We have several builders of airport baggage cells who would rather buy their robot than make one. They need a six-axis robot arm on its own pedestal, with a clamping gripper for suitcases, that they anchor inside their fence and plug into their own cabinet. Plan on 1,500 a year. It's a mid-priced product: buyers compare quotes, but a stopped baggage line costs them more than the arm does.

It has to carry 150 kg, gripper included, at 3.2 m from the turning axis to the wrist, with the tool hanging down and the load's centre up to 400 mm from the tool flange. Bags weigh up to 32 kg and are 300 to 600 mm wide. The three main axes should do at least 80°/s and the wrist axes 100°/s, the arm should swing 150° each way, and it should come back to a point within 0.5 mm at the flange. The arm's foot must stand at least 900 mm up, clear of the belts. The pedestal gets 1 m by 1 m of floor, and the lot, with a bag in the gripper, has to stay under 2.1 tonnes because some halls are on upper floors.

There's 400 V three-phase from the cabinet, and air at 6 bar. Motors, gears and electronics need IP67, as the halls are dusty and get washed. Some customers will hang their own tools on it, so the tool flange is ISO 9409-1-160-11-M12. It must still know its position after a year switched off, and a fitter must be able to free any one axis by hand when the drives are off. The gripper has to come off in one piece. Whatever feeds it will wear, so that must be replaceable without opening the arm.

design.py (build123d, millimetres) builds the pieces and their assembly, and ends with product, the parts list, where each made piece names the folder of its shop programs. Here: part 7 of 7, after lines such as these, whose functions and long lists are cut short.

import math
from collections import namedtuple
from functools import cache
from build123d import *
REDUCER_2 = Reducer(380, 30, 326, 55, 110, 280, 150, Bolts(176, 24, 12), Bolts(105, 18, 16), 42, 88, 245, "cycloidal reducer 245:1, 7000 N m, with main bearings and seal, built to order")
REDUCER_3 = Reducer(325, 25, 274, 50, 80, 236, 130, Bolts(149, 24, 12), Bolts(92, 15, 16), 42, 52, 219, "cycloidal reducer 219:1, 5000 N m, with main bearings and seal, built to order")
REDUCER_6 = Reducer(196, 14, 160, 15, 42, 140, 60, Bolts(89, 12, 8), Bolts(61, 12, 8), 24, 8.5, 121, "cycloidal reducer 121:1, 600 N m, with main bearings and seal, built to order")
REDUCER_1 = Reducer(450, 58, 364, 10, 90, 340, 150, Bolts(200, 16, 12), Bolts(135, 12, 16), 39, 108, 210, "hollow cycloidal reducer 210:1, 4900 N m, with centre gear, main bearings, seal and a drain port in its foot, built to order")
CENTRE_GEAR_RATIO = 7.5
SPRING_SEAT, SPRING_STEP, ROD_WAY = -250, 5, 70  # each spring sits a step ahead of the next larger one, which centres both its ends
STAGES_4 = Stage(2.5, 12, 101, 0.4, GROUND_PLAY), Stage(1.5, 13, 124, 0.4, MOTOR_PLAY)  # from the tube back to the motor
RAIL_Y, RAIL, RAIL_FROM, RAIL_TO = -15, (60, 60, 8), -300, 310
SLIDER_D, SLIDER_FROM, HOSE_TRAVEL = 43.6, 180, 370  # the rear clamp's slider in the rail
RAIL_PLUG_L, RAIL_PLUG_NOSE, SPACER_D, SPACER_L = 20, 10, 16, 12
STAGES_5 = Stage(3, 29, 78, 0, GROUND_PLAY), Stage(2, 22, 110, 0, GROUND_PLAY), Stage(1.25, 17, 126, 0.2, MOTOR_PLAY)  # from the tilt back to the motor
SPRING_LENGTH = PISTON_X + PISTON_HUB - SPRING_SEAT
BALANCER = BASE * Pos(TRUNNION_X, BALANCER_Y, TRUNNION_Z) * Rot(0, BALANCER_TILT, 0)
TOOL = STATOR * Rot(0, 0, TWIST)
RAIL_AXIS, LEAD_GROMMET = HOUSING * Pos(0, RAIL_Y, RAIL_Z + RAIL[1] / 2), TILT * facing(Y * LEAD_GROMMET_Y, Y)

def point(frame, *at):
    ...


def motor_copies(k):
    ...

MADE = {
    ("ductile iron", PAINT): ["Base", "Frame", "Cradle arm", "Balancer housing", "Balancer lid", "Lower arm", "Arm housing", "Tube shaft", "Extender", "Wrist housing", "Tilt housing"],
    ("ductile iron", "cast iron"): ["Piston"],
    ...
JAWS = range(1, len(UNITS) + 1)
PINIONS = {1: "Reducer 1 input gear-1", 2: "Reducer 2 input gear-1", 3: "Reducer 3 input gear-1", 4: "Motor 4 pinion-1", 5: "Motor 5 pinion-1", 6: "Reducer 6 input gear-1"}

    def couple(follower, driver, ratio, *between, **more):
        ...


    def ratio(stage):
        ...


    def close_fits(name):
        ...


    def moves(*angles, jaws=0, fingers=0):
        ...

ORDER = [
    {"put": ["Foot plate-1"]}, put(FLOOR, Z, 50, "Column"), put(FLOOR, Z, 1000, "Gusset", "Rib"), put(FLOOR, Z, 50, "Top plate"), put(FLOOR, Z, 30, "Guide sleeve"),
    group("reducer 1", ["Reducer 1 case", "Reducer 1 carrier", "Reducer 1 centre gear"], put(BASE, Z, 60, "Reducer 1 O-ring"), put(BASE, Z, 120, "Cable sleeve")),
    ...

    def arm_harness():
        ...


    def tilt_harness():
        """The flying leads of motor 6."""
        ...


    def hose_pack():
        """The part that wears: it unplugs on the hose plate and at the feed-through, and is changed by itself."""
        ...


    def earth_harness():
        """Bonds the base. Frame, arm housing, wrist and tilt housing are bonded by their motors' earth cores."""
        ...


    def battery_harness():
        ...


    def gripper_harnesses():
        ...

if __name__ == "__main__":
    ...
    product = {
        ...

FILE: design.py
        "couples": [
            couple("centre gear", "axis 1", REDUCER_1.ratio / CENTRE_GEAR_RATIO, "Reducer 1 centre gear-1", "Reducer 1 carrier-1", unit=True),
            couple("rotor 1", "centre gear", CENTRE_GEAR_RATIO, PINIONS[1], "Reducer 1 centre gear-1", unit=True),
            couple("rotor 2", "axis 2", -REDUCER_2.ratio, PINIONS[2], "Reducer 2 carrier-1", unit=True),
            couple("rotor 3", "axis 3", REDUCER_3.ratio, PINIONS[3], "Reducer 3 carrier-1", unit=True),
            couple("layshaft", "axis 4", ratio(STAGES_4[0]), "Lay pinion-1", "Tube wheel-1"), couple("rotor 4", "layshaft", ratio(STAGES_4[1]), PINIONS[4], "Lay wheel-1"),
            couple("slow shaft", "axis 5", ratio(STAGES_5[0]), "Slow pinion-1", "Tilt wheel-1"), couple("fast shaft", "slow shaft", ratio(STAGES_5[1]), "Fast pinion-1", "Slow wheel-1"),
            couple("rotor 5", "fast shaft", ratio(STAGES_5[2]), PINIONS[5], "Fast wheel-1"),
            couple("rotor 6", "axis 6", REDUCER_6.ratio, PINIONS[6], "Reducer 6 carrier-1", unit=True),
        ],
        "springs": [{"copy": copy, "from": ["balancer", point(BALANCER, seat, 0, 0)], "to": ["piston", point(BALANCER, seat + SPRING_LENGTH, 0, 0)]}
                    for k, copy in enumerate(("Outer spring-1", "Middle spring-1", "Inner spring-1")) for seat in [SPRING_SEAT - k * SPRING_STEP]]
        + [{"copy": "Hose spring-1", "from": ["arm housing", point(RAIL_AXIS, RAIL_FROM + RAIL_PLUG_L, 0, 0)], "to": ["hose slider", point(RAIL_AXIS, SLIDER_FROM, 0, 0)]}],
        "drives": [dict(joint=f"axis {k}", by=motor_copies(k)[:2], rated=rated, peak=peak, speed=speed, brake=True)
                   for k, (rated, peak, speed) in enumerate([(4900, 12000, 100), (6600, 17500, 90), (5000, 12250, 90), (1200, 2600, 170), (1200, 2600, 120), (600, 1500, 190)], 1)]
        + [dict(joint=f"{joint} {k}", by=[f"{name}-{k}", f"{name} rods-{k}"], rated=force, peak=force, speed=300) for joint, name, force in (("jaw", "Jaw cylinder", 630), ("finger", "Lift cylinder", 225)) for k in JAWS],
        "tools": [dict(on="Tool flange-1", at=point(TOOL, 0, 0, 0), payload_kg=150)],  # gripper and bag are part of this payload
        "tolerances": {name: dict(general="ISO 2768-mK", features=close_fits(name)) for names in MADE.values() for name in names if close_fits(name)},
        "order": ORDER,
        # Supply rails, all from the controller's cabinet, which also holds the drives, fuses, contactors and the stop circuit:
        #   400 V three-phase from six drives, 16, 17.5, 16, 9, 7 and 4 A, and 2.7 times that for a second: power socket, one screened cable to each motor.
        #   24 V, 5 A that holds the brakes open: signal socket, brake board, one pair to each brake. A stop cuts its plus and its return by two monitored contactors, and reads the brakes back.
        #   24 V, 1 A for the release buttons, live only while the cabinet's service key is turned; in a power cut, from a battery pack on the signal socket. The brake board passes it to axis 2 in short pulses.
        #   24 V, 0.2 A and RS-485: signal socket, measuring board, one screened cable to each resolver and thermistor. Without it, the 3.6 V battery keeps the turn counters for three years.
        #   24 V, 0.9 A with CAN, and air at 6 bar: tool socket and air inlet, hose pack, rotary feed-through on axis 6, two valve terminals, to each cylinder one valve, two hoses and a position sensor, and from terminal 1 the two sensors that find the bag.
        "harnesses": [arm_harness(), tilt_harness(), hose_pack(), earth_harness(), battery_harness(), *gripper_harnesses()],
        "show": [dict(move=moves(-45, 25, -20, 0, -5, -25), seconds=1.2), dict(move=moves(-60, 60, -32, 0, -28, -42), seconds=1.0),
                 dict(move=moves(-60, 60, -32, 0, -28, -42, jaws=85, fingers=40), seconds=0.5), dict(move=moves(-60, 60, -32, 0, -28, -42), seconds=0.5),
                 dict(move=moves(0, 25, -35, 25, -10, 10), seconds=1.1), dict(move=moves(115, 45, -25, 0, -20, 40), seconds=1.8), dict(move=moves(0, 0, 0, 0, 0, 0), seconds=1.8)],
        "stands": False,
        "mounted": ["Foot plate-1"],
        # The arm weighs 1,280 kg; pedestal 450, gripper and hose pack 105 and suitcase 20 are estimates.
        # IP67: motors, gear cases, board pocket, wrist and the backs of the sockets are sealed. Base and arms hold only jacketed cables, and drain; the balancer breathes.
        "spec": {"grams": 1855000, "volts": 400, "watts": 7000, "ip": 67, "mates": [["Tool flange-1", "PCD 160"]]},
    }
